We want a walking squirrel for the toy shelf: a hard plastic cartoon animal for small children from about three, with big eyes and a fat tail. The child holds it by a short leash. It walks forward on its four legs over a hard indoor floor, plays a tune and throws coloured spots of light on the floor in front of it. Parents buy this on impulse, so it has to be cheap. Plan on 100,000 a year.

Keep it within 175 mm long, 90 mm wide and 175 mm high, and under 250 g with cells. It should cover a metre in half a minute or less. It runs on two ordinary AA cells (IEC LR6, up to 14.5 x 50.5 mm), so 3 V, and takes no more than 2.4 W while it walks. One switch stops everything. A child will grab a leg while it's walking, and that mustn't break or burn anything. Whatever a child can get hold of has to stand the 90 N pull of EN 71-1, including a paw and the tip of the tail. The cells must only come out with a tool, and hair and small fingers have to stay out of the works.

We're an ordinary toy maker: plastics moulding, printing and spraying, sewing, and hand assembly lines. Around us are toolmakers and suppliers for pressed, turned, headed and die-cast metal, springs, wire goods, rubber, packaging, small motors, loaded circuit boards and standard hardware.

## Design

**What the toy has to do**

Two AA cells weigh 46 g. I budget 183 g for the whole toy, but the pieces as drawn add up to nearer 210 g, so I calculate with 2.1 N. The tyres can't push harder than they grip: at a friction of 0.8 that is 1.7 N. The other load is much larger: 90 N on anything a child can hold. The walking is light work, and the pull test sizes the structure.

**Making four stiff legs walk**

I could hang each leg on a crank and guide it with a slot higher up. With a 2 mm throw the left and right legs would then differ by 4 mm in height, and every leg top would need room to rise and fall, which opens a gap for fingers. Instead each leg turns on a fixed hip. A crank pin with 2 mm throw runs in a slot 10 mm above the hip and rocks the leg by asin(2/10) = 11.5 degrees each way. The recess round the leg top then needs only 0.8 mm beyond the swept outline at its floor.

Rocking alone goes nowhere, so each paw hides a rubber-tyred roller with a ratchet. It rolls while the paw swings forward and locks while the paw swings back. The two legs of a side swing together, against the other side. A diagonal gait would put the high and low paws at opposite corners, and the toy would rock on two of them. All four rollers lie 6 mm ahead of their hips, so front and rear rise alike. Between the ends of the swing a paw changes height by 2 x 6 x 0.2 = 2.4 mm. Over a track of about 49 mm that is a waddle of just under 3 degrees each way, which suits a squirrel.

The rear hips are lower, 42.6 mm above the floor, so they set the slowest pace. A stroke is 2 x 42.6 x 0.2 = 17 mm. The 20-tooth ratchet can lose one tooth, 2.2 mm at the tyre. Two pushes of 14.8 mm a turn at 1.43 turns a second give 42 mm/s, or a metre in 24 s.

**One motor and a slipping clutch**

A size 130 motor is a cheap standard type. At 0.83 mN m it turns at about 7,700 rpm, and I want about 85 at the cranks: 90 to 1. Spur gears alone, with 10-tooth pinions and wheels of at most 35 teeth, give 3.5 a stage, and three stages make only 43. So a single-start worm on a 30-tooth wheel takes 30 in one step. A 10-tooth pinion then drives two 35-tooth idlers, and these drive two 30-tooth crank gears. The idlers also span the 55 mm between the crank shafts. All gears are module 0.5. The worm holds the legs when the power is off.

At an efficiency of 0.4 the cranks get 0.83 x 90 x 0.4 = 30 mN m. The tyres' grip asks for at most 1.7 N at 48 mm, or 82 mN m at the hip, and the weight on paws 6 mm ahead adds 2.1 x 6 = 13. In mid push the pin is 8 mm from the hip, so the cranks see 2/8 of that, about 24 mN m.

A stalled motor would give four times the rated torque, so the worm wheel drives the pinion through six sprung ridges. Their flanks lie 55 degrees off the axis. With 6.3 N of spring at 3 mm radius and greased faces they let go at 6.3 x 3 x tan(35 + 8.5 degrees) = 18 mN m, or about 55 at the cranks. In mid push a held paw then pulls with 55 x 4 / 48 = 4.6 N.

**Where 90 N goes**

With 90 N on a front paw's axle and the crank at dead centre, the crank pin carries 90 x 41.4 / 9.8 = 380 N. The pin is 5 mm acetal, and the load sits about 1.7 mm out from its disc: roughly 55 MPa, close to what acetal yields at. The flank's bore backs the disc, so the thin shaft doesn't take this load alone. The flank is 1 mm elsewhere and 2.8 mm in a 14 mm band through hip and crank.

The tail grips a 13 x 12 mm tenon on the rump with two ribs 11.2 mm apart. A pull of 90 N at the tip puts about 434 N on the outer rib. A 2.3 x 20 screw goes through the right tail half and the tenon into the left half. The neck has a flange that the two head halves close round.

**Shells, gears and metal**

At 100,000 a year, moulds pay for themselves on every plastic piece. Torso, tail, head, legs and gearbox are pairs of ABS shells that open straight from a two-plate mould, with 1.0 to 1.1 mm walls in general and 0.6 degrees of draft on ribs and bosses. Only ears, acorn cap, worm and roller need slides. The lamp's dome is clear polycarbonate. Along the gear train acetal meets nylon at every mesh, which runs quieter and wears less than like on like. Crank shafts and the clutch's pin are headed from wire, and the cell contacts are stamped. The shafts' ends have three flats and one round side, so gears and cranks fit only one way. Tyres are 10 x 2 O-rings. Pins, screws, motor, speaker, switch and connectors are standard.

**Cells, light and sound**

The head hangs over the front legs, so the motor lies behind the middle and the cells lie low between the hips. The lamp is an acorn on the chest, aimed 35 degrees down. One self-cycling LED shines through a faceted dome, which breaks the light into spots.

The motor draws 0.15 + 1.95 x 0.83/3.5 = 0.61 A. Tune and lamp add about 0.17 A. The small slide switch is good for 0.5 A, so it carries only the tune, the lamp and the gate of the motor's transistor; opening it still stops everything. A 1.25 A resettable fuse sits behind the cells. Five plugs, no two alike, join the units, and no wire crosses a moving joint. Forks on the gearbox and channels on the battery tray keep wires off the cranks.

**Putting it together**

The clutch is built on its own pin and goes in as one unit. The left gearbox half takes the whole train while jig pins hold the crank gears in time; then the right half closes it. Speaker, switch, tray, lamp and gearbox go into the right torso half, the plugs are pushed in with the board open on top, and four screws shut the torso. The legs are built up outside it, with the crank pin in sight through the slot. The outer shells are cemented on last and hide the hip screws. Head, tail, leash, cells and door follow. The owner changes cells with one captive screw; a leg can't be reopened for repair.

**Check against the brief**

- Size: met, about 157 x 81 x 155 mm.
- Mass under 250 g: met, about 210 g with cells.
- A metre in 30 s: 24 s by calculation; grip on real floors is to be tested.
- Two AA cells: met; 2 x 14.5 mm fits the bay's width of about 29.3 mm, and springs take up the length.
- 3 V: met. 2.4 W: 0.78 A x 3 V = 2.3 W on average by calculation, but at the loudest, tune and lamp take 0.3 A: 0.91 A x 3 V = 2.7 W, a miss. The sound board must hold them to 0.19 A, or the buyer must say whether a mean of 2.4 W will do; to be tested.
- One switch: met.
- Held leg: the clutch slips at about 55 mN m; its wear, and the higher force near the ends of the swing, are to be tested. The cells then give 1.1 A, which the fuse lets through, so the motor's heating has to be worked out too.
- 90 N pulls: to be tested. The crank pin has little margin and should become thicker, with a wider slot and a larger disc. For the tail I have only the force on its rib. Ear, nose, face, lamp dome, battery door, leash ring and a sideways pull on a paw, which pries at the hip screw, still need their sums before release.
- Cells behind a tool: met, by the M2 door screw.
- Hair and fingers: the gearbox lies inside the torso and is closed except beside the motor and at two 1.4 mm jig holes; the leg gaps and the open rollers in the paws are to be tested with a probe and with hair.
- Spots and tune: brightness and loudness to be tested.
- 100,000 a year: moulded, headed and stamped pieces suit it.
- Cheap: not costed; pieces, moulds and assembly time are still to be priced.

One weakness comes with the ratchets: the paws don't roll backward. The leash is tied about 80 mm up, and with the weight midway between the paws' contacts a level backward tug of 2.1 x 27 / 80 = 0.7 N can sit the toy on its tail. That stays open: the leash's ring must come lower, unless the buyer, whom I have yet to ask, allows it for a toy that is led forward.

design.py (build123d, millimetres) builds the pieces and their assembly, and ends with product, the parts list, where each made piece names the folder of its shop programs. Its other words: bodies: what moves as one, the first standing still; joins: how the copies of a body hold; joints: a tree, each at 0 in the pose drawn; holds_by: the pair that keeps a setting, or hand, or load; stops: copies that meet at the end of a range; loops: pins that close a linkage; couples: gears, screws, belts and cables; followers: pushed along until they touch; rolls: how it runs on the floor; springs: their two ends; cables: drawn only; order: each copy with the way it comes from, and how far; show: about six seconds of the product at work; along: threaded on before the wire is fixed; in_place: wound, tied or threaded where it sits; yearly: how many are made in a year; spec: the ratings, loads, sizes and flows of such a product; turn: leaves its place by turning; drives: what moves each axis; balances: it walks, flies, swims or balances. Part 1 of 3:

FILE: design.py
"""Walking light-up squirrel: one motor rocks four legs, and one-way rollers in the paws turn the rocking into steps."""
from functools import cache
from math import acos, asin, atan2, cos, degrees, exp, pi, radians, sin, tan

from build123d import *


# ---- Mouldings in general
WALL, RIB, DRAFT = 1.0, 1.0, 0.6
SUNK = 0.6  # a shell's widest line lies this far past its parting, which gives the rim its draft
PLAY, LEAD = 0.1, 0.3  # between a moulding and its seat, a side; a hole's lead-in
LUG = 1.8
SCREW, PILOT, CLEAR, BOSS, WELL = 2.3, 1.9, 2.5, 4.6, 4.7  # tapping screw, its holes, its boss, the well of its head
SEAT, SPIGOT = 1.6, 0.8  # plastic under a screw's head; how far a boss enters the other half
PIN, SLIP = 2.0, 0.05  # ISO 2338 pins, and the play in their holes
GRIP = 0.08  # interference on a knurl or on flats
RISE = 2  # the rollers carry the whole body this much higher than the heights below

# ---- Torso. A row is a rung across the side view, from (x, z) to (x, z), and the depth of the shell over it
TORSO = ((-50, 37, -49, 65, 13), (-37, 25, -36, 81, 27), (-18, 21, -17, 78, 28), (1, 21, 0, 73, 27), (24, 23, 24, 83, 29), (49, 30, 46, 72, 21))
TORSO_FULL = 0.06  # 0 is an elliptic section, 0.1 a slightly squarer one
FLANK, RECESS_GAP = 19.5, 0.8  # floor of the leg recesses; gap round a swinging leg
FLANK_PAD = (2.8, 14)  # a thick band of the flank through hip and crank: thick, wide
TORSO_SCREWS = ((-42.5, 38), (-37.5, 69), (-10.5, 70), (45, 49))
TORSO_LUGS = ((-46.5, 67), (-39, 28), (13, 77), (33, 77), (50, 40))
TORSO_FUR = (((-42.5, 68, 13), (-44.5, 64, 13), (-45.5, 58.5, 14.5)), ((-36, 69, 19), (-39.5, 65.5, 19), (-42.5, 61, 17.5)),  # the ruff, and two locks low on the flank
             ((-13, 71, 18), (-24, 71.5, 20), (-33, 70, 20)), ((-16, 68.5, 22), (-25, 68.5, 22), (-34, 66.5, 22)),
             ((7, 36, 25), (2, 35, 25), (-3, 33, 24)), ((7, 32, 23), (3, 31, 22), (-1, 29.5, 21)))
FUR_ROUND, FUR_HIGH = 2.5, 0.5  # a lock of fur
EYELET_AT, EYELET = (-1, 77.3), (3.1, 1.4)  # the leash's ring on the back: its radius and that of its section
SEAM_X = -28  # the head's seam, and the neck
NECK_Z, NECK_WIDE, NECK_DEEP, COLLAR_Z = 76, 11, 7, 81
TAIL_ROOT, TAIL_RISE, TAIL_KEY, KEY_WALL = (47, 62), 35, (13, 17.5, 6), 2  # the rump's tenon: wide, long, half its thickness
TAIL_RIBS, TAIL_RIB, TAIL_BOLT = (4, 15.2), 1.8, 9.6  # along the tenon: two ribs of the tail grip it, and a screw goes through it between them
SHOULDER, COLLAR = 2.5, 2.3  # the neck's flange, and the lip that holds it
ROOT, ROOT_WALL, ROOT_DEEP = 4.5, 1.6, 21  # a tenon's walls run on into the torso as ribs
CORD = 2

# ---- Tail
TAIL = ((39, 66, 47, 53, 11), (49, 73, 65, 55, 13), (40, 75, 80, 73, 17), (24, 88, 74, 92, 21), (26, 111, 64, 100, 20), (50, 124, 68, 104, 15), (68, 116, 74, 107, 8), (79, 119, 81, 111, 5))
TAIL_FULL = 0.02
TAIL_FUR = (((45, 99.5, 19), (49, 96.5, 19), (53, 92.5, 19)), ((54, 99.5, 18), (58, 97, 17), (62, 93, 16)))
TAIL_LOCKS = (((53, 113.5, 15), (48.5, 112, 16), (45, 108.5, 17)), ((64, 111, 12), (53, 109, 16.5), (47, 102, 19)), ((60, 91, 17), (63.5, 87.5, 17), (64, 82, 17)))
TAIL_SCREWS, TAIL_LUGS = ((50, 112),), ((27, 95), (35, 112), (74, 80), (71, 97))

# ---- Head. A row is a height, the half width there, and the depth of the face and of the back
HEAD = ((72, 20, 22, 16), (90, 33, 34, 28), (107, 34, 37, 30), (126, 31, 36, 26), (138, 15, 20, 10))
HEAD_FULL = 0.02
HEAD_SCREWS, HEAD_REACH = (90, 127), 14  # their heights, and how far their tubes reach into the face
HEAD_LUGS = ((28, 84), (34, 108), (11, 138))
FORELOCK = (((0, 140, 6), (0, 137, 19), (0, 127, 31)), ((7, 139, 7), (6, 136, 18), (2.5, 128, 30)), ((14, 135, 10), (11, 133, 19), (5, 129, 28)))
LOCK_ROUND, LOCK_HIGH = 6, 1.6
EYE_AT, EYE_SIZE, EYE_LEAN, EYE_BULGE, EYE_ROUND = (21.5, 107.5), (6, 9.3), 9, 1.0, 19
EYE_FLANGE = 1.3
# Muzzle. A row is a height, half width and depth of the cheeks, length and half width of the snout, and how far the row rises at the snout and at the cheeks' ends
MUZZLE = ((69.5, 8, 14, 0, 8, 0, 0), (70.5, 16, 22, 8, 8, -0.5, 0), (72.5, 22.5, 27, 9, 8, -2, 0), (77.5, 27, 30, 6, 9, 0, 0), (82, 30, 32.5, 3.5, 12, -2, 0), (83.5, 30.5, 33, 9.5, 13, -2.5, 0.5),
          (89, 33, 35, 12, 13, 0, 1), (94, 34.5, 36, 7, 12, 1, 2), (97.5, 34.5, 36.5, 2.5, 12, 4, 3), (99, 31, 33, 0, 12, 4, 3), (106, 20, 22, 0, 12, 0, 0))
MUZZLE_WALL, MUZZLE_RIB = 1.1, 87  # a rib at this height stands each cheek on the face
FACE_WINDOWS = ((12.5, 27, 84.5, 96.5), (-27, -12.5, 84.5, 96.5), (-17, 17, 76, 81))  # behind the muzzle: left, right, foot, top
CHEEK = ((101, 3), (99.5, -2), (95.5, -3), (91.5, -1), (87, -3), (83, -2.5), (80.5, 0), (77, 0.5), (74, 2.5), (73, 6), (70, 8))  # the tufts' edge: height, depth
MOUTH, MOUTH_FLOOR = ((8, 80.7), (6, 76), (0, 72.8)), 32.5
SMILE = ((5, 80.5, 39), (11, 81.5, 35), (15, 82.8, 32), (18.5, 85.5, 29))
PHILTRUM = ((0, 93, 44), (0, 88, 45), (0, 84, 43.5), (0, 81, 40))
MUZZLE_SCREW, MUZZLE_SEAT, MUZZLE_BORE, CHIN = (9, 90), 27, 38, 71
NOSE = ((-2, -4, 2, -4, 3), (-5, 0, 5, 0, 5.5), (-4.5, 3.5, 4.5, 3.5, 4))
NOSE_Z, NOSE_AT = 95.5, 43
NOSE_BACK, NOSE_BORE = 3, 3.9  # its seat and its screw's hole, from its widest line
EAR = ((-9, 1, 4, -14, 6.5), (-7, 8, 14, -7, 8), (-3, 14, 18, 7, 8), (2, 20, 13, 18, 5), (5, 25, 10, 24, 3))
EAR_SCOOP = ((3.5, -0.5, 7, -1.5, 4), (-1.5, 5.5, 12, 1, 8.5), (0.5, 12, 13.5, 10, 11), (6, 18, 11, 17, 7), (8, 19.5, 10, 19.5, 5))
EAR_TUFTS = (((6, 6, 13, 5, 2), (7, 15, 16, 14, 4), (9, 22, 14, 22, 2.5)), ((9, -2, 14, -3, 2), (11, 8, 19, 7, 4), (13, 16, 17, 16, 2.5)))
EAR_AT, EAR_YAW, EAR_FRONT, SCOOP_AT = (24.5, 128, 3), 28, 0.5, 4
EAR_SEAT, EAR_LEAN, EAR_TAB = (25, 128), 50, (8, 3, 5.2)  # its tab: wide, thick, deep
EAR_HOOK, EAR_SLOPE = (1.8, 2.7), 14  # the tab's shoulders: wide, and how deep they begin; the ear slides into the face at this slope
EAR_BED, EAR_CORE = ((5.5, 111, 1), 27.3), ((8.6, 0.8), 2.6, 8)  # centre and radius; where, how wide, how deep

# ---- Lamp
LAMP_AT, LAMP_TILT, CAP, CAP_RIM = (-64.1, 52.5), 35, 14.3, 1.2
DOME, DOME_OUT, FACETS = 11.4, 1.2, ((0, 1), (21, 6), (41, 12), (60, 16), (79, 16))  # rings of facets: angle from the axis, count
LAMP_LEDGE, CAP_WALL, DOME_WALL, CHEST_SEAT = 4, 1.5, 1.2, -47.6
STEM, STEM_WALL, STEM_LUG = 13, 2, 2.2  # the cap's square stem of I section, and the lugs at its end

# ---- Drive, all
MODULE, PRESSURE, BACKLASH, SHIFT, FACE = 0.5, 20, 0.05, 0.3, 3
WHEEL, PINION, IDLER, CRANK_GEAR = 30, 10, 35, 30  # teeth: 90 to 1
WORM_PITCH_D, WORM_LONG, WORM_TURNS, WORM_BORE = 5, 13, 6, 9
IDLER_X, WORM_Y = MODULE * (PINION + IDLER) / 2, (MODULE * WHEEL + WORM_PITCH_D) / 2
CRANK_X = IDLER_X + MODULE * (IDLER + CRANK_GEAR) / 2
REAR_CRANK, TRAIN_TILT = (26.5, 50.6), 6
FRONT_CRANK = (REAR_CRANK[0] - 2 * CRANK_X * cos(radians(TRAIN_TILT)), REAR_CRANK[1] + 2 * CRANK_X * sin(radians(TRAIN_TILT)))
ROLLER_PIN, IDLER_PIN, PIN_END = 10, 10, 0.4  # the pins' lengths, and the room at their ends for a long one
THROW, ROCKER, CRANK_PIN, DISC, RUN = 2, 10, 5, 10, 0.2  # RUN: play in a moulded bearing
SLOT, GUARD = (2 * THROW + CRANK_PIN + 3 * RUN, CRANK_PIN + RUN), DISC + 3 * RUN  # GUARD: the flank's bore, which backs the disc when a leg is forced
SWING = degrees(asin(THROW / ROCKER))
SHAFT, SHAFT_END, FLATS, FLATS_LONG, HUB, JOURNAL = 2.5, 17.8, 1.9, 4.2, 4.4, 4.6
CASE, CASE_WALL, CASE_SPLIT, SPUR_AT = 13.2, 1.1, 2, -11.4  # across the gearbox, left positive
GEAR_SEAT, CRANK_SEAT = SPUR_AT + 2 * FACE, SHAFT_END - FLATS_LONG  # the shoulders of a crank shaft
TIMING, TIMING_AT = 1.4, 4.5  # a jig's pin stands in this hole of each crank gear and of the case while the train is meshed
IDLER_SEAT = IDLER_PIN - CASE - CASE_SPLIT  # the floor of an idler pin's hole, from the open face
CASE_OUTLINE = ((-36, -8.3, 8), (-11, -9.6, 20), (11, -9.6, 20), (36.1, -8.3, 8), (36.1, 17.6, 0.3), (9.6, 17.6, 1), (9.6, 13.6, 1.5), (-5, 13.6, 2), (-9, 9.6, 3), (-36, 8.3, 8))  # x, y, radius
CASE_SCREWS, CASE_THREAD = ((-37, -8), (39.7, -3), (-20, 13)), 6  # the torso's pegs enter the wells of the first two; the depth of their bosses
MOTOR_X, MOTOR_D, MOTOR_FLATS, MOTOR_LONG, MOTOR_NOSE, MOTOR_END, MOTOR_SHAFT = 11, 20, 15, 25, 6, 10, 2  # size 130
MOTOR_TAGS = (3.5, 2.2, 2.5)  # on the upper flat of its end cap: from the middle, from the end, high
MOTOR_VENTS = ((1, 10), (15.5, 23.5))  # in both faces of the gearbox, along the motor
# The clutch lets go at 6.3 N on the ridges, about 18 mN m when greased: 55 mN m at the cranks
DOGS, DOG_HIGH, DOG_D, DOG_FLANK, CLUTCH_SPRING = 6, 0.6, 8, 55, (0.5, 4.6, 5.8, 9.3)  # flank: from the axis; spring: wire, outside, fitted, free
THRUST_WASHER = (2.7, 6, 0.5)  # ISO 7089 M2.5, between that spring and the wheel
WHEEL_AT, WHEEL_HUB, WHEEL_PIN_END, PIN_COLLAR, PINION_GRIP = CASE_SPLIT - FACE / 2, FACE + 0.5, 13, (5, 1), 6  # collar: across, thick
SPRING_AT = WHEEL_AT + WHEEL_HUB + THRUST_WASHER[2]
COLLAR_AT = SPRING_AT + CLUTCH_SPRING[2]
WIRE_FORKS, FORK_HIGH = ((-21.5, 7.5, -15), (23.8, 10.5, 40), (21.5, -7.2, -15)), 2.8  # on the gearbox's left face, for the leads of lamp, motor and switch: x, y, angle

# ---- Legs: rows as for the torso, the parting's distance from the middle, its crank, toe grooves and fur
LEGS = {
    "front": dict(rows=((-37, 61, -17, 60, 9), (-45, 49, -12, 49, 15), (-39, 35, -14, 33, 15), (-37, 23, -22, 19, 12), (-40, 18, -27, 2, 13), (-47, 16, -40, 1.5, 14), (-54, 12, -53, 3, 10)),
                  parting=25, crank=FRONT_CRANK, toes=((-52, 2), (-55, 7), (-51, 13), (-43, 17)),
                  fur=(((-32, 36.5, 13), (-33, 32.5, 12), (-35, 29, 11)), ((-28, 36, 14), (-29, 31, 13), (-31, 27, 12)), ((-24, 34, 14), (-25, 31, 13), (-27, 28, 13))),
                  locks=(((-21, 45, 12), (-18, 43, 9), (-16, 40.5, 5)), ((-22, 41, 12), (-19, 39, 9), (-17.5, 36, 5)), ((-21, 35, 10), (-21, 30, 8), (-22.5, 25, 6)))),
    "rear": dict(rows=((19, 54, 37, 53, 8), (9, 42, 43, 42, 14), (13, 29, 38, 29, 13), (22, 21, 39, 19, 10), (17, 19, 34, 5, 12), (11, 19, 21, 1, 13), (3, 14, 7, 1.5, 10)),
                 parting=24, crank=REAR_CRANK, toes=((8, 1), (3, 8), (6, 15), (14, 19)), fur=(), locks=()),
}
LEG_FULL, TOE, TOE_DEEP = 0.05, 7, 0.45
LEG_INNER = 0.62  # the inner shell's share of the depth
LEG_BACK, LEG_RAMP = 20, (25, 18, 13)  # the flat inner face; where it starts to swell: two heights, and y at the lower
HIP_POST, HIP_STEP, HIP_END, HIP_WASHER = (7.4, 5.4), 23, 29, 8  # the flank's stepped post, on which a leg turns
BUSH, BUSH_WALL, SLOT_WALL = 8.2, 1.2, 1.4
ROLLER_AHEAD = 6  # of its hip, alike in all paws, so that all four stay on the floor; the rear one lies before the heel
TYRE, DRUM, ROLLER_WIDE = (10, 2), 10.4, 5  # an O-ring, bore and cord, is stretched on the drum
ROLLER, GROOVE = TYRE[0] + 2 * TYRE[1], TYRE[1] + PLAY
PAW_GAP, PIN_SEAT = ROLLER_WIDE / 2 + RUN, (ROLLER_PIN + PIN_END) / 2  # from a leg's parting
RATCHET, RATCHET_D, TOOTH = 20, 12.4, 0.7
PAWL_AT, PAWL_BACK, PAWL_LIFT, CLAW, PAWL_STOP = (6, 8.2), 1.4, 15, 1.3, 2

# ---- Battery bay, switch, speaker and boards, all
CELL_Z, CELL_Y, CELL_LONG = 32, 7.3, 50.3  # IEC LR6
BAY, BAY_WALL, BAY_RIM, BAY_ROOF, BAY_ROUND = (55.4, 29.4), 1.0, 27.2, 39.3, 5
BAY_X, BAY_Y = BAY[0] / 2 + BAY_WALL, BAY[1] / 2 + BAY_WALL
BAY_FLANGE, FLANGE_Z = (2.5, 20, 1.2), 29.5
SPEAKER_CHANNEL, CELL_CHANNEL, CHANNEL_HIGH = -9, (-21, -18), 1.6  # on the tray's roof: x of the one across it, and the ends of the one along it
TRAY_WINDOW = (-4, 21, -9.5, 9.5)  # in the roof, under the gearbox; the cells lie on the roof at both ends
DOOR_ROUND, DOOR_Z, DOOR_WALL, DOOR_SCREW, DOOR_EAR, TONGUE = 34, 22.3, 1.1, 32.5, 7, (1.8, 12, 1.1)
KEEPER = 0.4  # the washer that keeps the door's screw; the door bears on the insert through it
LEDGE, LEDGE_GAP = 4, 0.15  # under the door's tongue: its length, and the play above it
STRIP, CONTACT, BARB, TAB, TAB_HOLE, TAB_END = 0.4, (11, 9.6), 0.3, (2.8, 6.5), 1.5, 1.4
PIP = (2, 0.8)  # embossed in each contact: its top, its height
CELL_SPRING = (0.4, 4.6, BAY[0] - 2 * STRIP - PIP[1] - CELL_LONG, 7)
SWITCH_AT, SWITCH_TILT, SWITCH, SWITCH_DEEP, LEVER, SWITCH_TRAVEL = (41, 29.2), 29, (3.7, 8.6, 3.5), 2, 1.5, 2  # SS12D00
SPEAKER_AT, SPEAKER, SPEAKER_DEEP, SPEAKER_RIM, MAGNET = (-1, 52.5), 27, 4, 2, 12
SOUND_HOLE, SOUND_PITCH = 2, 3.5
BOARD, BOARD_THICK, BOARD_HOLES, BOARD_BORE, BOARD_SEAT = (34, 24), 0.8, ((0, -8), (0, 8)), 5.8, CASE + 1  # in the middle of the gearbox's left face
# Molex Pico-EZmate, pressed in from above; no two are alike. Ways, width, height, place on the board, and the turn that points its leads to the edge
SOCKETS = {"Cell": (2, 4.2, 1.4, (7, -8.4), 180), "Motor": (3, 5.4, 1.4, (13.4, 6.5), 270), "Switch": (4, 6.6, 1.4, (13.4, -6), 270), "Lamp": (5, 7.8, 1.4, (-13.4, 6.5), 90),
           "Speaker": (2, 4.5, 1.1, (-7, -8.4), 180)}
SOCKET_PITCH, SOCKET_ENDS, LAMP_LEADS = 1.2, (-2, 2.5), (-6.5, 3.7)  # x and pitch of the lamp's wire holes
LAMP_BOARD, LED_PITCH, LED_HOLE = 22.4, 2.54, 0.9
WIRE = 0.65  # AWG 28, as the plugs take

# ---- Frames. Shells lie with their parting on XY and are drawn out of the mould along Z
BODY = Pos(0, 0, RISE)
SIDE = BODY * Location(Plane.XZ)
FRONT = BODY * Location(Plane((SEAM_X, 0, 0), x_dir=(0, -1, 0), z_dir=(-1, 0, 0)))
TRAIN = Pos(*REAR_CRANK) * Rot(0, 0, -TRAIN_TILT) * Pos(-CRANK_X, 0)  # in the side view
SWITCH_SEAT = Pos(*SWITCH_AT) * Rot(0, 0, SWITCH_TILT)
NECK = Pos(SEAM_X, NECK_Z)
TAIL_SEAT = Pos(*TAIL_ROOT) * Rot(0, 0, TAIL_RISE - 90)
EAR_PLACE = Pos(*EAR_AT) * Rot(0, EAR_YAW, 0)  # the left one, on the head
LAMP = BODY * Pos(LAMP_AT[0], 0, LAMP_AT[1]) * Rot(0, -90 - LAMP_TILT, 0)
LEVEL = Rot(0, 90 + LAMP_TILT, 0) * Location(Plane.XZ)  # the side view, in the cap
INNER_FLANK = FLANK - WALL
BOLT_AT = (TAIL_SEAT * Pos(0, TAIL_BOLT)).position


# ======== Sculpted skins

def faired(rows, s):
    """The row at s, 0 to 1, on the cubic spline that the rows guide."""
    spans = len(rows) - 3
    k = min(max(int(s * spans), 0), spans - 1)
    t = s * spans - k
    weights = ((1 - t) ** 3, 3 * t**3 - 6 * t**2 + 4, -3 * t**3 + 3 * t**2 + 3 * t + 1, t**3)
    return [sum(w * v for w, v in zip(weights, column)) / 6 for column in zip(*rows[k:k + 4])]


@cache
def capped(rows):
    """The rows with a round end beyond the first and the last."""
    def end(row, inner):
        xa, ya, xb, yb, deep = row
        out = Vector(yb - ya, xa - xb) * 0.12
        middle = Vector(xa + xb, ya + yb) / 2
        tip = middle + out * (1 if out.dot(middle - Vector(inner[0] + inner[2], inner[1] + inner[3]) / 2) > 0 else -1)
        return (xb, yb, xa, ya, -deep), (tip.X, tip.Y, tip.X, tip.Y, 0)
    return (*end(rows[0], rows[1]), *rows, *end(rows[-1], rows[-2])[::-1])


def spot(rows, full, s, t, inset=0.0, depth=1.0):
    """The point at s along the rows and at the angle t over the rung, inset from the surface."""
    def at(s, t):
        xa, ya, xb, yb, deep = faired(capped(rows), s)
        swell = 1 + full * sin(2 * t) ** 2
        return Vector(xa + xb + (xa - xb) * cos(t) * swell, ya + yb + (ya - yb) * cos(t) * swell, 2 * deep * depth * sin(t) * swell) / 2

    def normal(s, t, step=1e-3):
        return (at(s + step, t) - at(s - step, t)).cross(at(s, t + step) - at(s, t - step)).normalized()
    if not inset:
        return at(s, t)
    outward = 1 if normal(0.5, pi / 2).Z > 0 else -1
    return at(s, t) - normal(min(max(s, 0.002), 0.998), pi / 2 if s in (0, 1) else t) * inset * outward


def stations(rows, steps=4):
    count = (len(rows) + 1) * steps
    return [k / count for k in range(1, count)]


@cache
def skin(rows, full, inset=0.0, depth=1.0):
    """Half a body, lofted through arches over its rungs; it runs a little past the parting."""
    point = lambda s, t: spot(rows, full, s, t, inset, depth) - Vector(0, 0, SUNK)
    angles, sections = [pi * k / 12 for k in range(13)], []
    for s in stations(rows):
        arch = [point(s, t) for t in angles]
        ways = [(point(s, t + 0.01) - point(s, t - 0.01)) / 0.02 for t in (0, pi)]
        sections.append(Wire([Edge.make_spline(arch, ways, parameters=angles, scale=False)]))
    first, last = (Vertex(point(s, 0).X, point(s, 0).Y, -SUNK) for s in (0, 1))
    vault = Shell.make_loft([first, *sections, last]).face()
    return Solid(Shell([vault, Face(Wire([edge for edge in vault.edges() if edge.length > 1]))]))


@cache
def whole(rows, full, inset=0.0, depth=1.0, back=1.0):
    """A body closed all round; its back has a depth of its own."""
    sections = []
    for s in stations(rows):
        ring = [spot(rows, full, s, pi * k / 10, inset, depth if 0 <= k <= 10 else back) for k in range(-5, 15)]
        sections.append(Wire([Edge.make_spline(ring, periodic=True, parameters=list(range(21)))]))
    first, last = (Vertex(*tuple(spot(rows, full, s, 0, inset, depth))[:2], 0) for s in (0, 1))
    return Solid.make_loft([first, *sections, last])


def rim(rows, full, inset=0.0):
    """Points round the outline at the parting."""
    steps = stations(rows)
    return [Vector(p.X, p.Y) for p in (spot(rows, full, s, t, inset) for s, t in [(0, 0), *((s, 0) for s in steps), (1, 0), *((s, pi) for s in steps[::-1])])]


def outline(rows, full, inset=0.0):
    return Face(Wire([Edge.make_spline(rim(rows, full, inset), periodic=True)]))


def stroke(body, points, radius, rise, inset=0.0):
    """A round bar that follows the skin past the points and fades out at both ends: a lock of fur if rise is positive, else a groove."""
    face = max(body.faces(), key=lambda f: f.area)
    guide, path = Edge.make_spline([Vector(p) for p in points]), []
    for k in range(7):
        on = face.closest_points(Vertex(guide @ (k / 6)))[0]
        high = abs(rise) * (1.25 * (1 - (k / 3 - 1) ** 2) - 0.25)
        path.append(on + face.normal_at(on) * (high - radius) * (1 if rise > 0 else -1))
    spine = Edge.make_spline(path)
    start = Plane(path[0], x_dir=(face.closest_points(Vertex(path[0]))[0] - path[0]) * -1, z_dir=spine % 0)
    return Solid.sweep(Face(Wire.make_circle(radius - inset, start)), Wire([spine]))


# ======== Features. Each has its size at z0 and widens toward z1 by the draft

def post(at, d, z0, z1, mode=Mode.ADD, draft=DRAFT):
    wide = d / 2 + abs(z1 - z0) * tan(radians(draft))
    plane = Plane((*tuple(at)[:2], z0), x_dir=(1, 0, 0), z_dir=(0, 0, z1 - z0))
    add(Solid.make_cone(d / 2, wide, abs(z1 - z0), plane) if draft else Solid.make_cylinder(d / 2, abs(z1 - z0), plane), mode=mode)


def lead_in(at, d, z0, z1):
    post(at, d - 0.2, z0 + (LEAD + 0.1) * (1 if z1 > z0 else -1), z0, Mode.SUBTRACT, 45)


def bore(at, d, z0, z1, lead=False):
    """A plain hole from its mouth at z0."""
    post(at, d, z0, z1, Mode.SUBTRACT, 0)
    if lead:
        lead_in(at, d, z0, z1)


def deep_bore(at, d, z0, z1, seat=0.0):
    """A drafted hole from its mouth at z0, with a lead-in. It may begin as a plain seat, which ends in a shoulder."""
    start = z0 + seat * (1 if z1 > z0 else -1)
    post(at, d - 0.5 * bool(seat) - 2 * abs(z1 - start) * tan(radians(DRAFT)), z1, start, Mode.SUBTRACT)
    if seat:
        bore(at, d, z0, start)
    lead_in(at, d, z0, z1)


def block(x0, x1, y0, y1, z0, z1, mode=Mode.ADD, place=Location(), draft=DRAFT):
    grow = abs(z1 - z0) * tan(radians(draft))
    root = Plane(((x0 + x1) / 2, (y0 + y1) / 2, z1), x_dir=(1, 0, 0), z_dir=(0, 0, z0 - z1))
    face = Face.make_rect(abs(x1 - x0) + 2 * grow, abs(y1 - y0) + 2 * grow, root)
    extrude(face.moved(place), abs(z1 - z0), taper=draft, mode=mode)


def pocket(x0, x1, y0, y1, floor, mouth, place=Location()):
    """A drafted seat with a lead-in."""
    block(x0, x1, y0, y1, floor, mouth, Mode.SUBTRACT, place)
    block(x0, x1, y0, y1, mouth + 2 * LEAD * (1 if floor > mouth else -1), mouth, Mode.SUBTRACT, place, 40)


def prism(face, z0, z1, mode=Mode.ADD):
    extrude(face.moved(Pos(0, 0, z0)), z1 - z0, dir=(0, 0, 1), mode=mode)


def under(top, size=300):
    """All that lies under a height."""
    return Solid.make_box(size, size, size / 5, Plane((-size / 2, -size / 2, top - size / 5)))


def sided(part, side):
    return part if side > 0 else part.mirror(Plane.XY)


def screw_boss(at, z0, z1):
    post(at, BOSS, z0, z1)
    deep_bore(at, PILOT, z0, z1)


def screw_tube(at, z0, z1):
    """The tube down which a screw goes; its socket takes the other half's boss."""
    post(at, WELL + 2 * RIB, z0, z1)
    post(at, BOSS + 2 * PLAY, z0 + SPIGOT, z0, Mode.SUBTRACT)


def screw_well(at, z0, z1):
    post(at, WELL, z0 + SPIGOT + SEAT, z1, Mode.SUBTRACT)
    bore(at, CLEAR, z0, z0 + SPIGOT + SEAT + PLAY)


def shell(body, room, fittings):
    """The body less its room, which is open at the parting; the fittings stand in the room."""
    with BuildPart() as air:
        add(room)
        add(under(0))
        add(fittings, mode=Mode.SUBTRACT)
    with BuildPart() as part:
        add(body)
        add(under(-SUNK / 2, 290))
        add(air.part, mode=Mode.SUBTRACT)
    return part.part


def lugs(rows, full, places):
    """Ribs on the rim that reach into the other half and keep the seam flush."""
    edge = outline(rows, full).edge()
    turn = Face(Wire([edge])).normal_at().Z
    for near in places:
        on = edge.closest_points(Vertex(*near, 0))[0]
        along = edge.tangent_at(on)
        seat = Plane(on, x_dir=along * turn, z_dir=(0, 0, 1)).location
        block(-RIB / 2, RIB / 2, WALL / 2, WALL + LUG, 0, 16, place=seat)
        block(-RIB / 2, RIB / 2, WALL + PLAY, WALL + LUG - 0.05, -LUG, 0, place=seat)


def locks(body, lines):
    return [stroke(body, line, FUR_ROUND, FUR_HIGH) for line in lines]


# ======== Torso

def hip(end):
    x, z = LEGS[end]["crank"]
    return x, z - ROCKER


@cache
def recess(end, grow=0.0):
    """The pocket in the flank in which a leg's top swings."""
    centre = Vector(*hip(end))
    edge = outline(LEGS[end]["rows"], LEG_FULL).edge()
    polar = [(p.length, degrees(atan2(p.X, p.Y))) for p in (edge @ (k / 240) - centre for k in range(240)) if p.Y > -17]
    sections = []
    for z, gap in ((FLANK - grow, RECESS_GAP + grow), (FLANK + 12, RECESS_GAP + grow + 0.3)):
        arch = []
        for a in range(-135, 136, 15):
            r = max(r for r, b in polar if abs(b - a) <= SWING + 1) + gap
            arch.append(centre + Vector(r * sin(radians(a)), r * cos(radians(a)), z))
        ends = [arch[-1], arch[-1] + Vector(3, -18), arch[0] + Vector(-3, -18), arch[0]]
        sections.append(Wire([Edge.make_spline(arch, parameters=list(range(len(arch)))), *(Edge.make_line(a, b) for a, b in zip(ends, ends[1:]))]))
    return Solid.make_loft(sections, ruled=True)


@cache
def torso_body(inset=0.0):
    with BuildPart() as body:
        add(skin(TORSO, TORSO_FULL, inset))
        add([recess(end, inset) for end in LEGS], mode=Mode.SUBTRACT)
    return body.part


@cache
def torso_room(gap=2 * PLAY):
    """What the head, the muzzle and the tail keep clear of, in the product's frame."""
    return whole(TORSO, TORSO_FULL, -gap, 0.98, 0.98).moved(SIDE)


def flank_pad(end):
    """Thickens the floor of a leg's recess, which takes a sideways load on the paw."""
    (thick, wide), (x, z) = FLANK_PAD, hip(end)
    with BuildPart() as pad:
        add(recess(end, WALL / 2).moved(Pos(0, 0, WALL / 2 - thick)))
        block(x - wide / 2, x + wide / 2, z - ROCKER, 90, 10, 40, Mode.INTERSECT)
    return pad.part


def torso_fittings(side):
    far, (key, key_long, key_deep) = 30, TAIL_KEY
    with BuildPart() as part:
        for at in TORSO_SCREWS:
            screw_boss(at, -SPIGOT, far) if side > 0 else screw_tube(at, 0, far)
        for at in CASE_SCREWS[:2]:  # pegs that carry the gearbox
            at = (TRAIN * Pos(*at)).position
            post(at, WELL + 1.2, CASE + 0.05, far)
            post(at, WELL - 0.3, CASE - 2, CASE + 0.1)
            post(at, WELL - 1.3, CASE - 2.5, CASE - 2, draft=45)
            post(at, 2, far, CASE - 2.5, Mode.SUBTRACT)
        for end in LEGS:  # guards that back the cranks and keep the wires off them
            post(LEGS[end]["crank"], GUARD + 2 * RIB + 0.2, CASE + 1.5, FLANK, draft=2 * DRAFT)
        for way in (-1, 1):  # grooves for the battery tray's flanges
            mouth, top = DOOR_EAR / 2 + 0.5, FLANGE_Z + BAY_FLANGE[2]
            block(way * (BAY_X + 0.6), way * (BAY_X + BAY_FLANGE[0] + 1.2), FLANGE_Z - 1.3, top + 1.3, mouth, far)
            pocket(way * BAY_X, way * (BAY_X + BAY_FLANGE[0] + PLAY), FLANGE_Z + PLAY, top - PLAY, far, mouth)
        block(-BAY_X - LEDGE, -BAY_X, DOOR_Z, BAY_RIM - TONGUE[2] - LEDGE_GAP, 0, TONGUE[1])  # ledge for the door's tongue; it runs out in the belly
        block(CHEST_SEAT - 4.5, CHEST_SEAT, LAMP_AT[1] - STEM / 2 - STEM_LUG, LAMP_AT[1] + STEM / 2 + STEM_LUG, 0, far)  # seat of the lamp's lugs
        wide, long, high = SWITCH
        block(-wide / 2 - 1.3, wide / 2 + 1.3, 0.8, SWITCH_DEEP + high + 1.3, 0, far, place=SWITCH_SEAT)
        pocket(-wide / 2, wide / 2, SWITCH_DEEP, SWITCH_DEEP + high, long / 2 + PLAY, 0, SWITCH_SEAT)
        block(-1, 1, SWITCH_DEEP + 1, SWITCH_DEEP + high + 2, far, 0, Mode.SUBTRACT, SWITCH_SEAT)
        for place, wide, wall, reach in ((NECK, NECK_WIDE, ROOT_WALL, COLLAR_Z - NECK_Z + COLLAR + 2), (TAIL_SEAT, key, KEY_WALL + PLAY, key_long - 1)):
            for way in (-1, 1):
                block(way * (wide / 2 - wall), way * (wide / 2 - PLAY), -ROOT, reach, 0, ROOT_DEEP, place=place)
        block(-key / 2 + 1, key / 2 - 1, -1.5, 5, key_deep - KEY_WALL - PLAY, ROOT_DEEP, place=TAIL_SEAT)
        block(-key / 2 + 1, key / 2 - 1, TAIL_BOLT - 1.2, TAIL_BOLT + 1.2, 0, key_deep, place=TAIL_SEAT)  # a spigot locks the tenon's halves together round the tail's screw
        post(BOLT_AT, BOSS, PLAY - SPIGOT, key_deep) if side > 0 else screw_tube(BOLT_AT, 0, key_deep)
        add([flank_pad(end) for end in LEGS])
        if side > 0:
            lugs(TORSO, TORSO_FULL, TORSO_LUGS)
        else:
            post(SPEAKER_AT, SPEAKER + 2.2, INNER_FLANK - 1.6, far, draft=3 * DRAFT)
            post(SPEAKER_AT, SPEAKER + PLAY, INNER_FLANK - 0.2, INNER_FLANK - 2, Mode.SUBTRACT)
            post(SPEAKER_AT, SPEAKER - 1.4, far, INNER_FLANK - 1, Mode.SUBTRACT, 3 * DRAFT)
            lead_in(SPEAKER_AT, SPEAKER + PLAY, INNER_FLANK - 1.6, far)
    return part.part


def torso_notches(mode):
    """For the battery door and its ear, the lamp's stem and the switch's lever."""
    block(-BAY_X - 0.4, BAY_X + 0.2, 10, CELL_Z, BAY_Y + 0.2, -2, mode)
    block(BAY_X - 1, DOOR_SCREW + DOOR_EAR / 2 + 0.3, 10, BAY_RIM + 2, DOOR_EAR / 2 + 0.2, -2, mode)
    block(-60, CHEST_SEAT + 1, LAMP_AT[1] - STEM / 2 - PLAY, LAMP_AT[1] + STEM / 2 + PLAY, STEM / 2 + PLAY, -2, mode)
    block(-LEVER / 2 - 0.3, LEVER / 2 + 0.3, -2, SWITCH_DEEP + 0.5, (LEVER + SWITCH_TRAVEL) / 2 + 0.3, -2, mode, SWITCH_SEAT)


def tenons():
    """Half of the neck with its flange, and of the tail's tenon."""
    (key, key_long, key_deep), top = TAIL_KEY, COLLAR_Z - NECK_Z + COLLAR
    block(-NECK_WIDE / 2, NECK_WIDE / 2, -1, top + 2.4, NECK_DEEP, -SUNK / 2, place=NECK)
    block(-NECK_WIDE / 2 - SHOULDER, NECK_WIDE / 2 + SHOULDER, top + 0.3, top + 2.5, NECK_DEEP - 0.2, -SUNK / 2, place=NECK)
    block(-key / 2, key / 2, -3, key_long, key_deep, -SUNK / 2, place=TAIL_SEAT)


def tenon_rooms(share=1.0):
    """Their hollows, inside this share of their walls."""
    (key, key_long, key_deep), neck, tail = TAIL_KEY, share * (ROOT_WALL - 2 * PLAY), share * KEY_WALL
    block(-NECK_WIDE / 2 + neck, NECK_WIDE / 2 - neck, -3, COLLAR_Z - NECK_Z + COLLAR + 2.3 - neck, NECK_DEEP - neck, -SUNK / 2, place=NECK)
    block(-key / 2 + tail, key / 2 - tail, -5, key_long - tail, key_deep - tail, -SUNK / 2, place=TAIL_SEAT)


def hip_core(end, mode, grow=0.0):
    post(hip(end), BOSS + 2 * grow, HIP_STEP - 1.6 + grow, FLANK - FLANK_PAD[0] - 1, mode)


@cache
def make_torso(side):
    """side 1 is the left half, which takes the screws' threads; -1 the right, with their wells and the sound holes."""
    with BuildPart() as body:
        add(torso_body())
        tenons()
        add(locks(skin(TORSO, TORSO_FULL), TORSO_FUR))
        with Locations(Location((*EYELET_AT, -PLAY), (0, 0, -90))):
            Torus(*EYELET)
        for end in LEGS:
            post(hip(end), HIP_POST[0], HIP_STEP, FLANK - 0.5)
            post(hip(end), HIP_POST[1], HIP_END - LEAD, HIP_STEP)
            post(hip(end), HIP_POST[1] - 2 * LEAD, HIP_END, HIP_END - LEAD, draft=45)
    with BuildPart() as room:
        add(torso_body(WALL))
        tenon_rooms()
    with BuildPart() as half:
        add(shell(body.part, room.part, torso_fittings(side)))
        for end in LEGS:
            hip_core(end, Mode.SUBTRACT)
            deep_bore(hip(end), PILOT, HIP_END, FLANK)
            post(LEGS[end]["crank"], GUARD, FLANK + PLAY, CASE, Mode.SUBTRACT)
            lead_in(LEGS[end]["crank"], GUARD + 2 * PLAY, CASE + 1.5, FLANK)
        torso_notches(Mode.SUBTRACT)
        post(BOLT_AT, CLEAR - SLIP, TAIL_KEY[2], -SPIGOT, Mode.SUBTRACT)
        if side < 0:
            for at in TORSO_SCREWS:
                screw_well(at, 0, 30)
            with BuildSketch(Plane.XY.offset(INNER_FLANK + 2)), Locations(SPEAKER_AT):
                Circle(SOUND_HOLE / 2)
                for ring in (1, 2):
                    with PolarLocations(ring * SOUND_PITCH, 6 * ring):
                        Circle(SOUND_HOLE / 2)
            extrude(amount=12, mode=Mode.SUBTRACT)
    return sided(half.part, side)


# ======== Tail

def tail_socket(mode, grow=0.0):
    key, long, deep = TAIL_KEY
    block(-key / 2 - SLIP - grow, key / 2 + SLIP + grow, -3, long, deep + grow, -1, mode, TAIL_SEAT)


@cache
def make_tail(side):
    """The halves clamp the rump's tenon between two ribs each, and a screw goes through all three."""
    body, far, (key, _, deep) = skin(TAIL, TAIL_FULL), 24, TAIL_KEY
    with BuildPart() as fittings:
        for at in TAIL_SCREWS:
            screw_boss(at, -SPIGOT, far) if side > 0 else screw_tube(at, 0, far)
        block(-RIB / 2, RIB / 2, *TAIL_RIBS, deep + PLAY + LEAD, far, place=TAIL_SEAT)  # braces the root screw's boss against both ribs
        screw_boss(BOLT_AT, deep + PLAY, far) if side > 0 else post(BOLT_AT, WELL + 2 * RIB, deep + PLAY, far)
        if side > 0:
            lugs(TAIL, TAIL_FULL, TAIL_LUGS)
        for reach, above in zip(TAIL_RIBS, (9, 12)):
            block(-above, key, reach - TAIL_RIB / 2 + PLAY, reach + TAIL_RIB / 2 - PLAY, 0, far, place=TAIL_SEAT)
    with BuildPart() as furred:
        add(body)
        add(locks(body, TAIL_LOCKS))
    with BuildPart() as half:
        add(shell(furred.part, skin(TAIL, TAIL_FULL, WALL), fittings.part))
        add(torso_room().moved(SIDE.inverse()), mode=Mode.SUBTRACT)
        tail_socket(Mode.SUBTRACT)
        add([stroke(body, line, 1.2, -0.3) for line in TAIL_FUR], mode=Mode.SUBTRACT)
        if side < 0:
            for at in TAIL_SCREWS:
                screw_well(at, 0, far)
            screw_well(BOLT_AT, deep + PLAY, far)
    return sided(half.part, side)


# ======== Head

FACE_ROWS = tuple((-wide, z, wide, z, deep) for z, wide, deep, _ in HEAD)
BACK_ROWS = tuple((-wide, z, wide, z, deep) for z, wide, _, deep in HEAD)


@cache
def head_room(gap=PLAY):
    """What the muzzle lies on."""
    return whole(FACE_ROWS, HEAD_FULL, -gap, 0.983, 0.983)


def ear_rim(way=1):
    """On the head's seam: X along it, and Y outward."""
    return Pos(way * EAR_SEAT[0], EAR_SEAT[1]) * Rot(0, 0, -way * EAR_LEAN)


def ear_seat(way=1, side=1):
    """Its Y runs out along the ear's tab, which lies in the ear's own plane."""
    rake = degrees(atan2(sin(radians(EAR_LEAN)) * tan(radians(EAR_YAW)), 1))
    return ear_rim(way) * Rot(-side * rake, 0, 0)


def ear_way(way):
    """Its Z is the way along which an ear slides into the face."""
    return ear_rim(way) * Rot(EAR_SLOPE, 0, 0)


def collar(web):
    """The bulkhead that grips the neck. A web ties it to the lower screw's boss, from this depth on."""
    top, clear = COLLAR_Z + COLLAR, NECK_WIDE / 2 + SHOULDER + 0.5
    block(-30, 30, top - RIB, top, 0, 34)
    block(-NECK_DEEP - PLAY, NECK_DEEP + PLAY, COLLAR_Z - 1, top + 1, NECK_WIDE / 2 + 0.15, 0, Mode.SUBTRACT)
    block(-RIB / 2, RIB / 2, top - PLAY, HEAD_SCREWS[0] - BOSS, clear, 34)
    block(-RIB / 2 + SLIP, RIB / 2 - SLIP, top, HEAD_SCREWS[0] - BOSS / 2 + 0.5, max(web, clear + PLAY), 34)


def ear_ribs(way):
    """In the face: the tab's shoulders lie on them and hook behind their steps."""
    (wide, thick, deep), (hook, neck) = EAR_TAB, EAR_HOOK
    floor = Face.make_rect(3 * wide, deep, Plane(ear_seat(way) * Pos(0, PLAY - neck - deep / 2, thick / 2 + PLAY)))
    with BuildPart() as ribs:
        for x in (-1, 1):
            block(x * (wide / 2 + 2 * PLAY), x * (wide / 2 + hook), -deep, 2, 0, 24, place=ear_rim(way))
        add(Solid.extrude(floor, Plane(ear_way(way)).z_dir * -10), mode=Mode.SUBTRACT)
    return ribs.part


def ear_notches(side, mode):
    for way in (-1, 1):
        block(-EAR_TAB[0] / 2 - PLAY, EAR_TAB[0] / 2 + PLAY, -4, 4, EAR_TAB[1] / 2 + PLAY, -4, mode, ear_seat(way, side))


def head_openings(side):
    """The seat on the torso, and the notches for the ears' tabs."""
    add(sided(torso_room().moved(FRONT.inverse()), side), mode=Mode.SUBTRACT)
    ear_notches(side, Mode.SUBTRACT)


def eye_outline(way, grow=0.0):
    with BuildSketch() as window:
        with Locations((way * EYE_AT[0], EYE_AT[1])):
            Ellipse(EYE_SIZE[0] + grow, EYE_SIZE[1] + grow, rotation=-way * EYE_LEAN)
    return window.face()


@cache
def face_body(inset=0.0):
    """The face's skin with the forelock, which the wall follows inside."""
    with BuildPart() as body:
        add(skin(FACE_ROWS, HEAD_FULL, inset))
        for lock in FORELOCK:
            bar = stroke(skin(FACE_ROWS, HEAD_FULL), lock, LOCK_ROUND, LOCK_HIGH, inset)
            add([bar, bar.mirror(Plane.YZ)] if lock[0][0] else bar)
    return body.part


@cache
def make_head_front():
    far = 40
    with BuildPart() as fittings:
        for z in HEAD_SCREWS:
            screw_boss((0, z), HEAD_REACH - SPIGOT, far)
        for way in (-1, 1):
            post((way * MUZZLE_SCREW[0], MUZZLE_SCREW[1]), BOSS + 0.8, MUZZLE_SEAT, far)
            add(ear_ribs(way))
        collar(HEAD_REACH + LEAD)
    with BuildPart() as face:
        add(shell(face_body(), face_body(WALL), fittings.part))
        head_openings(1)
        for window in FACE_WINDOWS:
            block(*window, 0, far, Mode.SUBTRACT)
        for way in (-1, 1):
            prism(eye_outline(way), 10, far, Mode.SUBTRACT)
            post((way * MUZZLE_SCREW[0], MUZZLE_SCREW[1]), CLEAR, far, MUZZLE_SEAT - 1, Mode.SUBTRACT)
    return face.part


@cache
def make_head_back():
    with BuildPart() as fittings:
        for z in HEAD_SCREWS:
            screw_tube((0, z), -HEAD_REACH, 34)
        collar(0)
        lugs(BACK_ROWS, HEAD_FULL, [(way * x, z) for x, z in HEAD_LUGS for way in (-1, 1)])
    with BuildPart() as back:
        add(shell(skin(BACK_ROWS, HEAD_FULL), skin(BACK_ROWS, HEAD_FULL, WALL), fittings.part))
        head_openings(-1)
        for z in HEAD_SCREWS:
            screw_well((0, z), -HEAD_REACH, 34)
    return sided(back.part, -1)


def eye_core(grow=0.0):
    """The hollow behind an eye."""
    with BuildPart() as core:
        extrude(eye_outline(1, grow - EYE_FLANGE + 0.4).moved(Pos(0, 0, 5)), 30, taper=DRAFT)
        add(skin(FACE_ROWS, HEAD_FULL, WALL + PLAY - grow), mode=Mode.INTERSECT)
    return core.part


@cache
def make_eye(way):
    """way 1 is the left eye. It goes into its window from inside, up to its flange."""
    point, normal = skin(FACE_ROWS, HEAD_FULL).find_intersection_points(Axis((*EYE_AT, 50), (0, 0, -1)))[0]
    with BuildPart() as ball:
        with Locations(Location(point + normal * (EYE_BULGE - EYE_ROUND), (90, 0, 90))):
            Sphere(EYE_ROUND)
        prism(eye_outline(1, -PLAY), 12, 40, Mode.INTERSECT)
    lean, level = (normal + Vector(0, 0, 1)).normalized(), Plane(point - normal * (WALL + 2 * EYE_FLANGE), z_dir=normal)
    flange = (Solid.extrude(eye_outline(1, EYE_FLANGE), (0, 0, 50)) & Face.make_rect(60, 60, level)).face()
    with BuildPart() as eye:
        add(Solid.extrude(flange.moved(Pos(lean * -7)), lean * 14))  # its edge leans, so that it isn't sharp
        add(skin(FACE_ROWS, HEAD_FULL, WALL + 0.03), mode=Mode.INTERSECT)
        add(ball.part)
        add(skin(FACE_ROWS, HEAD_FULL, WALL + EYE_FLANGE), mode=Mode.SUBTRACT)
        add(eye_core(), mode=Mode.SUBTRACT)
    return eye.part if way > 0 else eye.part.mirror(Plane.YZ)


@cache
def jowls(inset=0.0, steps=3):
    """The lower face, lofted through level sections that run from cheek to cheek round the snout."""
    rows = MUZZLE
    guide = [[2 * a - b for a, b in zip(rows[0], rows[1])], *rows, [2 * a - b for a, b in zip(rows[-1], rows[-2])]]

    def at(s, u):
        z, wide, deep, snout, broad, lift, cheek = faired(guide, s)
        t = radians(53) * (u + u**3)
        turn = min(abs(t), pi / 2)
        swell = 1 + 0.025 * sin(2 * turn) ** 2
        x = wide * sin(turn) * swell * (1 + 0.04 * (t / 1.6) ** 6)
        y = z + lift * exp(-(x / (broad + 2)) ** 2.4) + cheek * (t / 1.6) ** 4
        return Vector(x if u > 0 else -x, y, deep * (cos(turn) * swell - abs(t) + turn) + snout * exp(-(x / broad) ** 3.4))

    def inward(s, u, step=0.04):
        normal = (at(s + step, u) - at(s - step, u)).cross(at(s, u + step) - at(s, u - step)).normalized()
        return Vector(normal.X, 0, normal.Z) if s in (0, 1) else normal
    count, sections = (len(rows) - 1) * steps, []
    for k in range(count + 1):
        curve = [at(k / count, j / 15) + inward(k / count, j / 15) * inset for j in range(-15, 16)]
        sections.append(Wire([Edge.make_spline(curve, parameters=list(range(31))), Edge.make_line(curve[-1], curve[0])]))
    return Solid.make_loft(sections)


def behind_cheeks(ahead=0.0):
    """All that lies behind the three tufts of the cheeks."""
    with BuildPart() as part:
        with BuildSketch(Plane.YZ):
            with BuildLine():
                for k in (0, 3, 6):
                    Spline(*[(z, deep + ahead) for z, deep in CHEEK[k:k + 4]])
                Polyline(*[(z, deep + ahead) for z, deep in (*CHEEK[-2:], (20, CHEEK[-1][1]), (20, -40), (150, -40), (150, CHEEK[0][1]), CHEEK[0])])
            make_face()
        extrude(amount=70, both=True)
    return part.part


def mouth(grow=0.0):
    (x, top), (side, middle), (_, low) = MOUTH
    with BuildSketch() as opening:
        with BuildLine():
            lower = Spline((x + grow, top + grow), (side + grow, middle - grow / 2), (0, low - grow), (-side - grow, middle - grow / 2), (-x - grow, top + grow))
            Line(lower @ 1, lower @ 0)
        make_face()
    return opening.face()


def nose_socket(grow):
    return outline(NOSE, 0, -grow).moved(Pos(0, NOSE_Z))


def flared(shape, grow, z0, z1=50):
    """Cuts a pocket whose floor is shape(grow) at z0."""
    loft([shape(grow + (z - z0) * tan(radians(2 * DRAFT))).moved(Pos(0, 0, z)) for z in (z0, z1)], ruled=True, mode=Mode.SUBTRACT)


def muzzle_room(grow=0.0):
    """The hollow behind snout and cheeks, less the backs of the mouth and of the nose's socket."""
    with BuildPart() as room:
        add(jowls(MUZZLE_WALL - grow))
        block(-40, 40, 60, CHIN - grow, -10, 50, Mode.SUBTRACT)
        flared(mouth, MUZZLE_WALL - grow, MOUTH_FLOOR - MUZZLE_WALL + grow)
        flared(nose_socket, MUZZLE_WALL - grow, NOSE_AT - NOSE_BACK - SEAT + grow)
    return room.part


@cache
def make_muzzle():
    body = jowls()
    smile = stroke(body, SMILE, 1.0, -0.45)
    with BuildPart() as room:
        add(muzzle_room())
        for way in (-1, 1):
            post((way * MUZZLE_SCREW[0], MUZZLE_SCREW[1]), BOSS, 25, 50, Mode.SUBTRACT)
            block(way * 20, way * 40, MUZZLE_RIB - RIB / 2, MUZZLE_RIB + RIB / 2, -8, 30, Mode.SUBTRACT)
    with BuildPart() as muzzle:
        add(body)
        flared(mouth, 0, MOUTH_FLOOR)
        flared(nose_socket, PLAY, NOSE_AT - NOSE_BACK)
        for groove in (smile, smile.mirror(Plane.YZ), stroke(body, PHILTRUM, 0.9, -0.4)):
            add(groove, mode=Mode.SUBTRACT)
        add(behind_cheeks(), mode=Mode.SUBTRACT)
        add(head_room(), mode=Mode.SUBTRACT)
        add(torso_room().moved(FRONT.inverse()), mode=Mode.SUBTRACT)
        add(room.part, mode=Mode.SUBTRACT)
        bore((0, NOSE_Z), CLEAR, 30, NOSE_AT)
        for way in (-1, 1):
            post((way * MUZZLE_SCREW[0], MUZZLE_SCREW[1]), PILOT - 0.1, MUZZLE_BORE, 25, Mode.SUBTRACT)
    return muzzle.part


@cache
def make_nose():
    with BuildPart() as nose:
        add(whole(NOSE, 0.02, 0, 1, 1.5))
        split(bisect_by=Plane.XY.offset(-NOSE_BACK))
        deep_bore((0, 0), PILOT, -NOSE_BACK, NOSE_BORE)
    return nose.part


def ear_scoop(inset=0.0):
    return skin(EAR_SCOOP, 0.08, inset).mirror(Plane.XY).moved(Pos(0, 0, SCOOP_AT))

def ear_root():
    """In the ear: Z runs from the tab to the tip."""
    return EAR_PLACE.inverse() * ear_seat() * Rot(-90, 0, 0)


def tab_front():
    """The front face of the ear's tab, which leans by the draft."""
    return Plane(ear_root() * Pos(0, -EAR_TAB[1] / 2) * Rot(90 + 2 * DRAFT, 0, 0))


def ear_bed(grow=0.0):
    """The ball that the head is like under the ear. Behind the seam it runs on straight, so that the back of the head slides under the ear."""
    centre, radius = EAR_BED
    with BuildPart() as bed:
        with BuildSketch(Plane.XZ):
            with BuildLine():
                ball = CenterArc((0, 0), radius + grow, 0, 90)
                Polyline(ball @ 1, (0, -radius), (radius + grow, -radius), ball @ 0)
            make_face()
        revolve(axis=Axis.Z)
    return bed.part.moved(EAR_PLACE.inverse() * Location(centre, (0, 0, 180)))


def ear_core(grow=0.0):
    """A pocket that cores out the lobe."""
    (x, y), d, deep = EAR_CORE
    return Solid.make_cone(d / 2 + 0.4 + grow, d / 2 + grow, deep + 4 + grow, Plane((x, y, -4))).moved(ear_root())


@cache
def make_ear(way):
    """way 1 is the left ear. Its T-shaped tab is hooked and cemented into the face, and the back of the head shuts it in."""
    (wide, thick, deep), (hook, neck) = EAR_TAB, EAR_HOOK
    draw = tab_front().to_local_coords(tab_front().origin - Vector(0, 0, 1))  # the tab's sides follow the mould's draw
    skew = thick * draw.X / abs(draw.Z)
    stem = (wide - abs(skew)) / 2
    half = ((stem, 3), (stem, -neck), (wide / 2 + hook, -neck), (wide / 2 + hook, -deep))
    with BuildPart() as ear:
        add(whole(EAR, 0.03, 0, EAR_FRONT))
        for tuft in EAR_TUFTS:
            add(whole(tuft, 0, 0, EAR_FRONT / 2))
        add(ear_core(), mode=Mode.SUBTRACT)
        add(ear_bed(), mode=Mode.SUBTRACT)
        with BuildSketch(tab_front()):
            with Locations((-skew / 2, 0)):
                Polygon(*half[::-1], *[(-x, z) for x, z in half], align=None)
        extrude(amount=thick / abs(draw.Z), dir=(0, 0, -1))
        add(ear_scoop(), mode=Mode.SUBTRACT)
    return ear.part if way > 0 else ear.part.mirror(Plane.YZ)


# ======== Lamp

def wire_hole(mode):
    """The lamp's wires leave the bowl through this hole, beside the stem's web."""
    post((-(CAP - 0.5) * sin(radians(LAMP_TILT)), -STEM / 4), 4 * WIRE, 1.2 - CAP, -LAMP_LEDGE, mode)


@cache
def make_cap():
    """Its axis is Z, toward the dome. The stem lies level, and the chest traps its lugs."""
    seat, skirt, half = CHEST_SEAT - LAMP_AT[0] + 2 * PLAY, DOME + 0.15, STEM / 2
    with BuildPart() as cap:
        with BuildSketch(Plane.XZ) as section:
            with BuildLine():
                CenterArc((0, 0), CAP, -90, 90)
                Polyline((CAP, 0), (0, 0), (0, -CAP))
            make_face()
            fillet(section.vertices().sort_by(Axis.X)[-1], CAP_RIM)
            with Locations((CAP * cos(radians(16)) + 0.25, -CAP * sin(radians(16)))):
                Circle(0.5, mode=Mode.SUBTRACT)  # the ring that sets off the rim
        revolve(axis=Axis.Z)
        for way in (-1, 1):
            block(CAP - 2, seat + STEM_WALL, 1 - half, half - 1, way * STEM_WALL / 3, 0, place=LEVEL)
            for up in (-1, 1):
                block(CAP - 4, seat + STEM_WALL, up * (half - STEM_WALL), up * (half - SLIP), way * half, 0, place=LEVEL)
                block(seat, seat + STEM_LUG, up * (half - 1), up * (half + STEM_LUG), way * (half + PLAY), 0, place=LEVEL)
        with BuildSketch(Plane.XZ):
            with BuildLine():
                bowl = CenterArc((0, 0), CAP - CAP_WALL, -90, 53)
                Polyline(bowl @ 1, (skirt - 1.2, -LAMP_LEDGE), (skirt, -LAMP_LEDGE), (skirt + 0.05, -0.4), (skirt + 0.4, 0), (0, 0), bowl @ 0)
            make_face()
        revolve(axis=Axis.Z, mode=Mode.SUBTRACT)
        wire_hole(Mode.SUBTRACT)
    return cap.part


@cache
def make_dome():
    skirt = DOME_OUT + LAMP_LEDGE - BOARD_THICK
    with BuildPart() as dome:
        post((0, 0), 2 * DOME - 0.1, DOME, -skirt)
        for ring, (angle, count) in enumerate(FACETS):
            for k in range(count):
                out = Vector(0, 0, 1).rotate(Axis.Y, angle).rotate(Axis.Z, 360 * (k + ring / 2) / count)
                split(bisect_by=Plane(out * (DOME - 0.1), z_dir=out), keep=Keep.BOTTOM)
        with BuildSketch(Plane.XZ):
            with BuildLine():
                vault = CenterArc((0, 0), DOME - DOME_WALL, 3, 87)
                Polyline(vault @ 1, (0, -skirt), (DOME - DOME_WALL + 0.15, -skirt), vault @ 0)
            make_face()
        revolve(axis=Axis.Z, mode=Mode.SUBTRACT)
    return dome.part


@cache
def make_lamp_board():
    with BuildPart() as board:
        with BuildSketch():
            Circle(LAMP_BOARD / 2)
            with GridLocations(LED_PITCH, 0, 2, 1):
                Circle(LED_HOLE / 2, mode=Mode.SUBTRACT)
        extrude(amount=BOARD_THICK)
    return board.part


# ======== Legs. They are built about the hip, with the parting between their two shells on XY

def leg_rows(end):
    x, z = hip(end)
    return tuple((xa - x, za - z, xb - x, zb - z, deep) for xa, za, xb, zb, deep in LEGS[end]["rows"])


def paw_pins(end):
    """Where the roller and its pawl turn."""
    x, z = -ROLLER_AHEAD, ROLLER / 2 - RISE - hip(end)[1]
    return (x, z), (x + PAWL_AT[0], z + PAWL_AT[1])


def toe_groove(end, body, out=0.1, grow=0.0):
    """The groove between two toes, this far out from the parting."""
    x, z = hip(end)
    return stroke(body, [(a - x, b - z, out) for a, b in LEGS[end]["toes"]], 1.0 + grow, -TOE_DEEP - grow)


def roller_window(end, mode):
    post(paw_pins(end)[0], ROLLER + 1, PAW_GAP, -1, mode)


@cache
def make_leg(end, side):
    """The outer shell. It goes on last, over the hip's screw, and is cemented to the inner shell's rim and bush."""
    rows, (x, z) = leg_rows(end), hip(end)
    body = skin(rows, LEG_FULL)
    fur, tufts = ([[(a - x, b - z, out) for a, b, out in line] for line in LEGS[end][kind]] for kind in ("fur", "locks"))
    with BuildPart() as fittings:
        post((0, 0), BUSH + PLAY + 2 * RIB, 2 * LEAD, 16)
        deep_bore((0, 0), BUSH + 2 * PLAY, 2 * LEAD, 16)
        stop = Vector(1.5 - PAWL_AT[0], PAWL_BACK + PAWL_STOP / 2).rotate(Axis.Z, -PAWL_LIFT)  # keeps the pawl from falling over when the toy is turned up
        post(Vector(paw_pins(end)[1]) + stop, PAWL_STOP, 0, 16)
        for at in paw_pins(end):
            post(at, PIN + 2 * RIB, PAW_GAP, 16)
            deep_bore(at, PIN + SLIP, PAW_GAP, 16, PIN_SEAT - PAW_GAP)
    with BuildPart() as furred:
        add([body, *locks(body, tufts)])
    with BuildPart() as leg:
        add(shell(furred.part, skin(rows, LEG_FULL, WALL), fittings.part))
        roller_window(end, Mode.SUBTRACT)
        add([toe_groove(end, body), toe_groove(end, body, TOE)], mode=Mode.SUBTRACT)
        for line in fur:
            add(stroke(body, line, 1.2, -0.3), mode=Mode.SUBTRACT)
    return sided(leg.part, side)


@cache
def leg_inner_body(end, inset=0.0):
    """Round at the paw, and flat where it lies against the flank."""
    parting, z = LEGS[end]["parting"], hip(end)[1]
    top, low, swell = LEG_RAMP[0] - z - 0.4 * inset, LEG_RAMP[1] - z - 0.4 * inset, parting - LEG_RAMP[2] - inset
    flat = parting - LEG_BACK - inset
    with BuildPart() as body:
        add(skin(leg_rows(end), LEG_FULL, inset, LEG_INNER))
        with BuildSketch(Plane.YZ):
            Polygon((30, flat), (30, 20), (low, 20), (low, swell), (top, flat), align=None)
        extrude(amount=40, both=True, mode=Mode.SUBTRACT)
    return body.part


@cache
def make_leg_inner(end, side):
    """The inner shell, with the bush that turns on the flank's post and the slot in which the crank pin runs."""
    rows, parting, cheek = leg_rows(end), LEGS[end]["parting"], SLOT[1] / 2 + SLOT_WALL
    thrust, step, tip = parting - FLANK - RUN, parting - HIP_STEP - RUN, parting - HIP_END + RUN
    with BuildPart() as fittings:
        for at in paw_pins(end):
            post(at, PIN + 2 * RIB - PLAY, PAW_GAP + 1, 16)
        block(-cheek, cheek, 0, 20, 0.1, 10)
    with BuildPart() as leg:
        add(shell(leg_inner_body(end), leg_inner_body(end, WALL), fittings.part))
        roller_window(end, Mode.SUBTRACT)
        add(toe_groove(end, skin(rows, LEG_FULL, 0, LEG_INNER)), mode=Mode.SUBTRACT)
        for at in paw_pins(end):  # the two shells shut these pins in
            post(at, PIN + 2 * RIB + PLAY, PIN_SEAT + WALL, PAW_GAP, draft=0)
            bore(at, PIN + SLIP, PAW_GAP, PIN_SEAT, True)
        block(-cheek + PLAY, cheek - PLAY, ROCKER - THROW, ROCKER + THROW + 1, thrust - 2 * RUN, thrust - 3)  # the slot's cheeks keep their depth where the shell falls away
        post((0, 0), HIP_POST[0] + RUN + 2 * BUSH_WALL, step - BUSH_WALL, thrust)
        post((0, 0), BUSH, tip, step)
        post((0, 0), HIP_POST[0] + RUN, step, thrust, Mode.SUBTRACT)
        post((0, 0), HIP_POST[1] + RUN, tip, step, Mode.SUBTRACT)
        lead_in((0, 0), HIP_POST[0] + RUN + PLAY, thrust, step)
        with BuildSketch():
            with Locations((0, ROCKER)):
                SlotOverall(*SLOT, rotation=90)
        extrude(amount=10, mode=Mode.SUBTRACT)
    return sided(leg.part, -side)


@cache
def make_roller():
    """The tyre's groove lies between a flange and the ratchet."""
    tip, side = RATCHET_D / 2, ROLLER_WIDE / 2
    with BuildPart() as roller:
        with BuildSketch(Plane.XY.offset(GROOVE / 2)):
            with BuildLine():
                for k in range(RATCHET):
                    at = lambda r, share: Vector(0, r).rotate(Axis.Z, 360 * (k + share) / RATCHET)
                    Line(at(tip - TOOTH, 0), at(tip, 0))
                    ThreePointArc(at(tip, 0), at(tip, 0.1), at(tip, 0.2))
                    Line(at(tip, 0.2), at(tip - TOOTH, 1))
            make_face()
        extrude(amount=side - GROOVE / 2)
        post((0, 0), DRUM, -GROOVE / 2, GROOVE / 2, draft=0)
        post((0, 0), RATCHET_D, -side, -GROOVE / 2, draft=0)
        with BuildSketch(Plane.XY.offset(side)):
            Circle(DRUM / 2 - RIB)
            Circle(PIN / 2 + 1.1, mode=Mode.SUBTRACT)
        extrude(amount=RIB - ROLLER_WIDE, taper=DRAFT, mode=Mode.SUBTRACT)
        bore((0, 0), PIN + RUN, side, -side, True)
    return roller.part
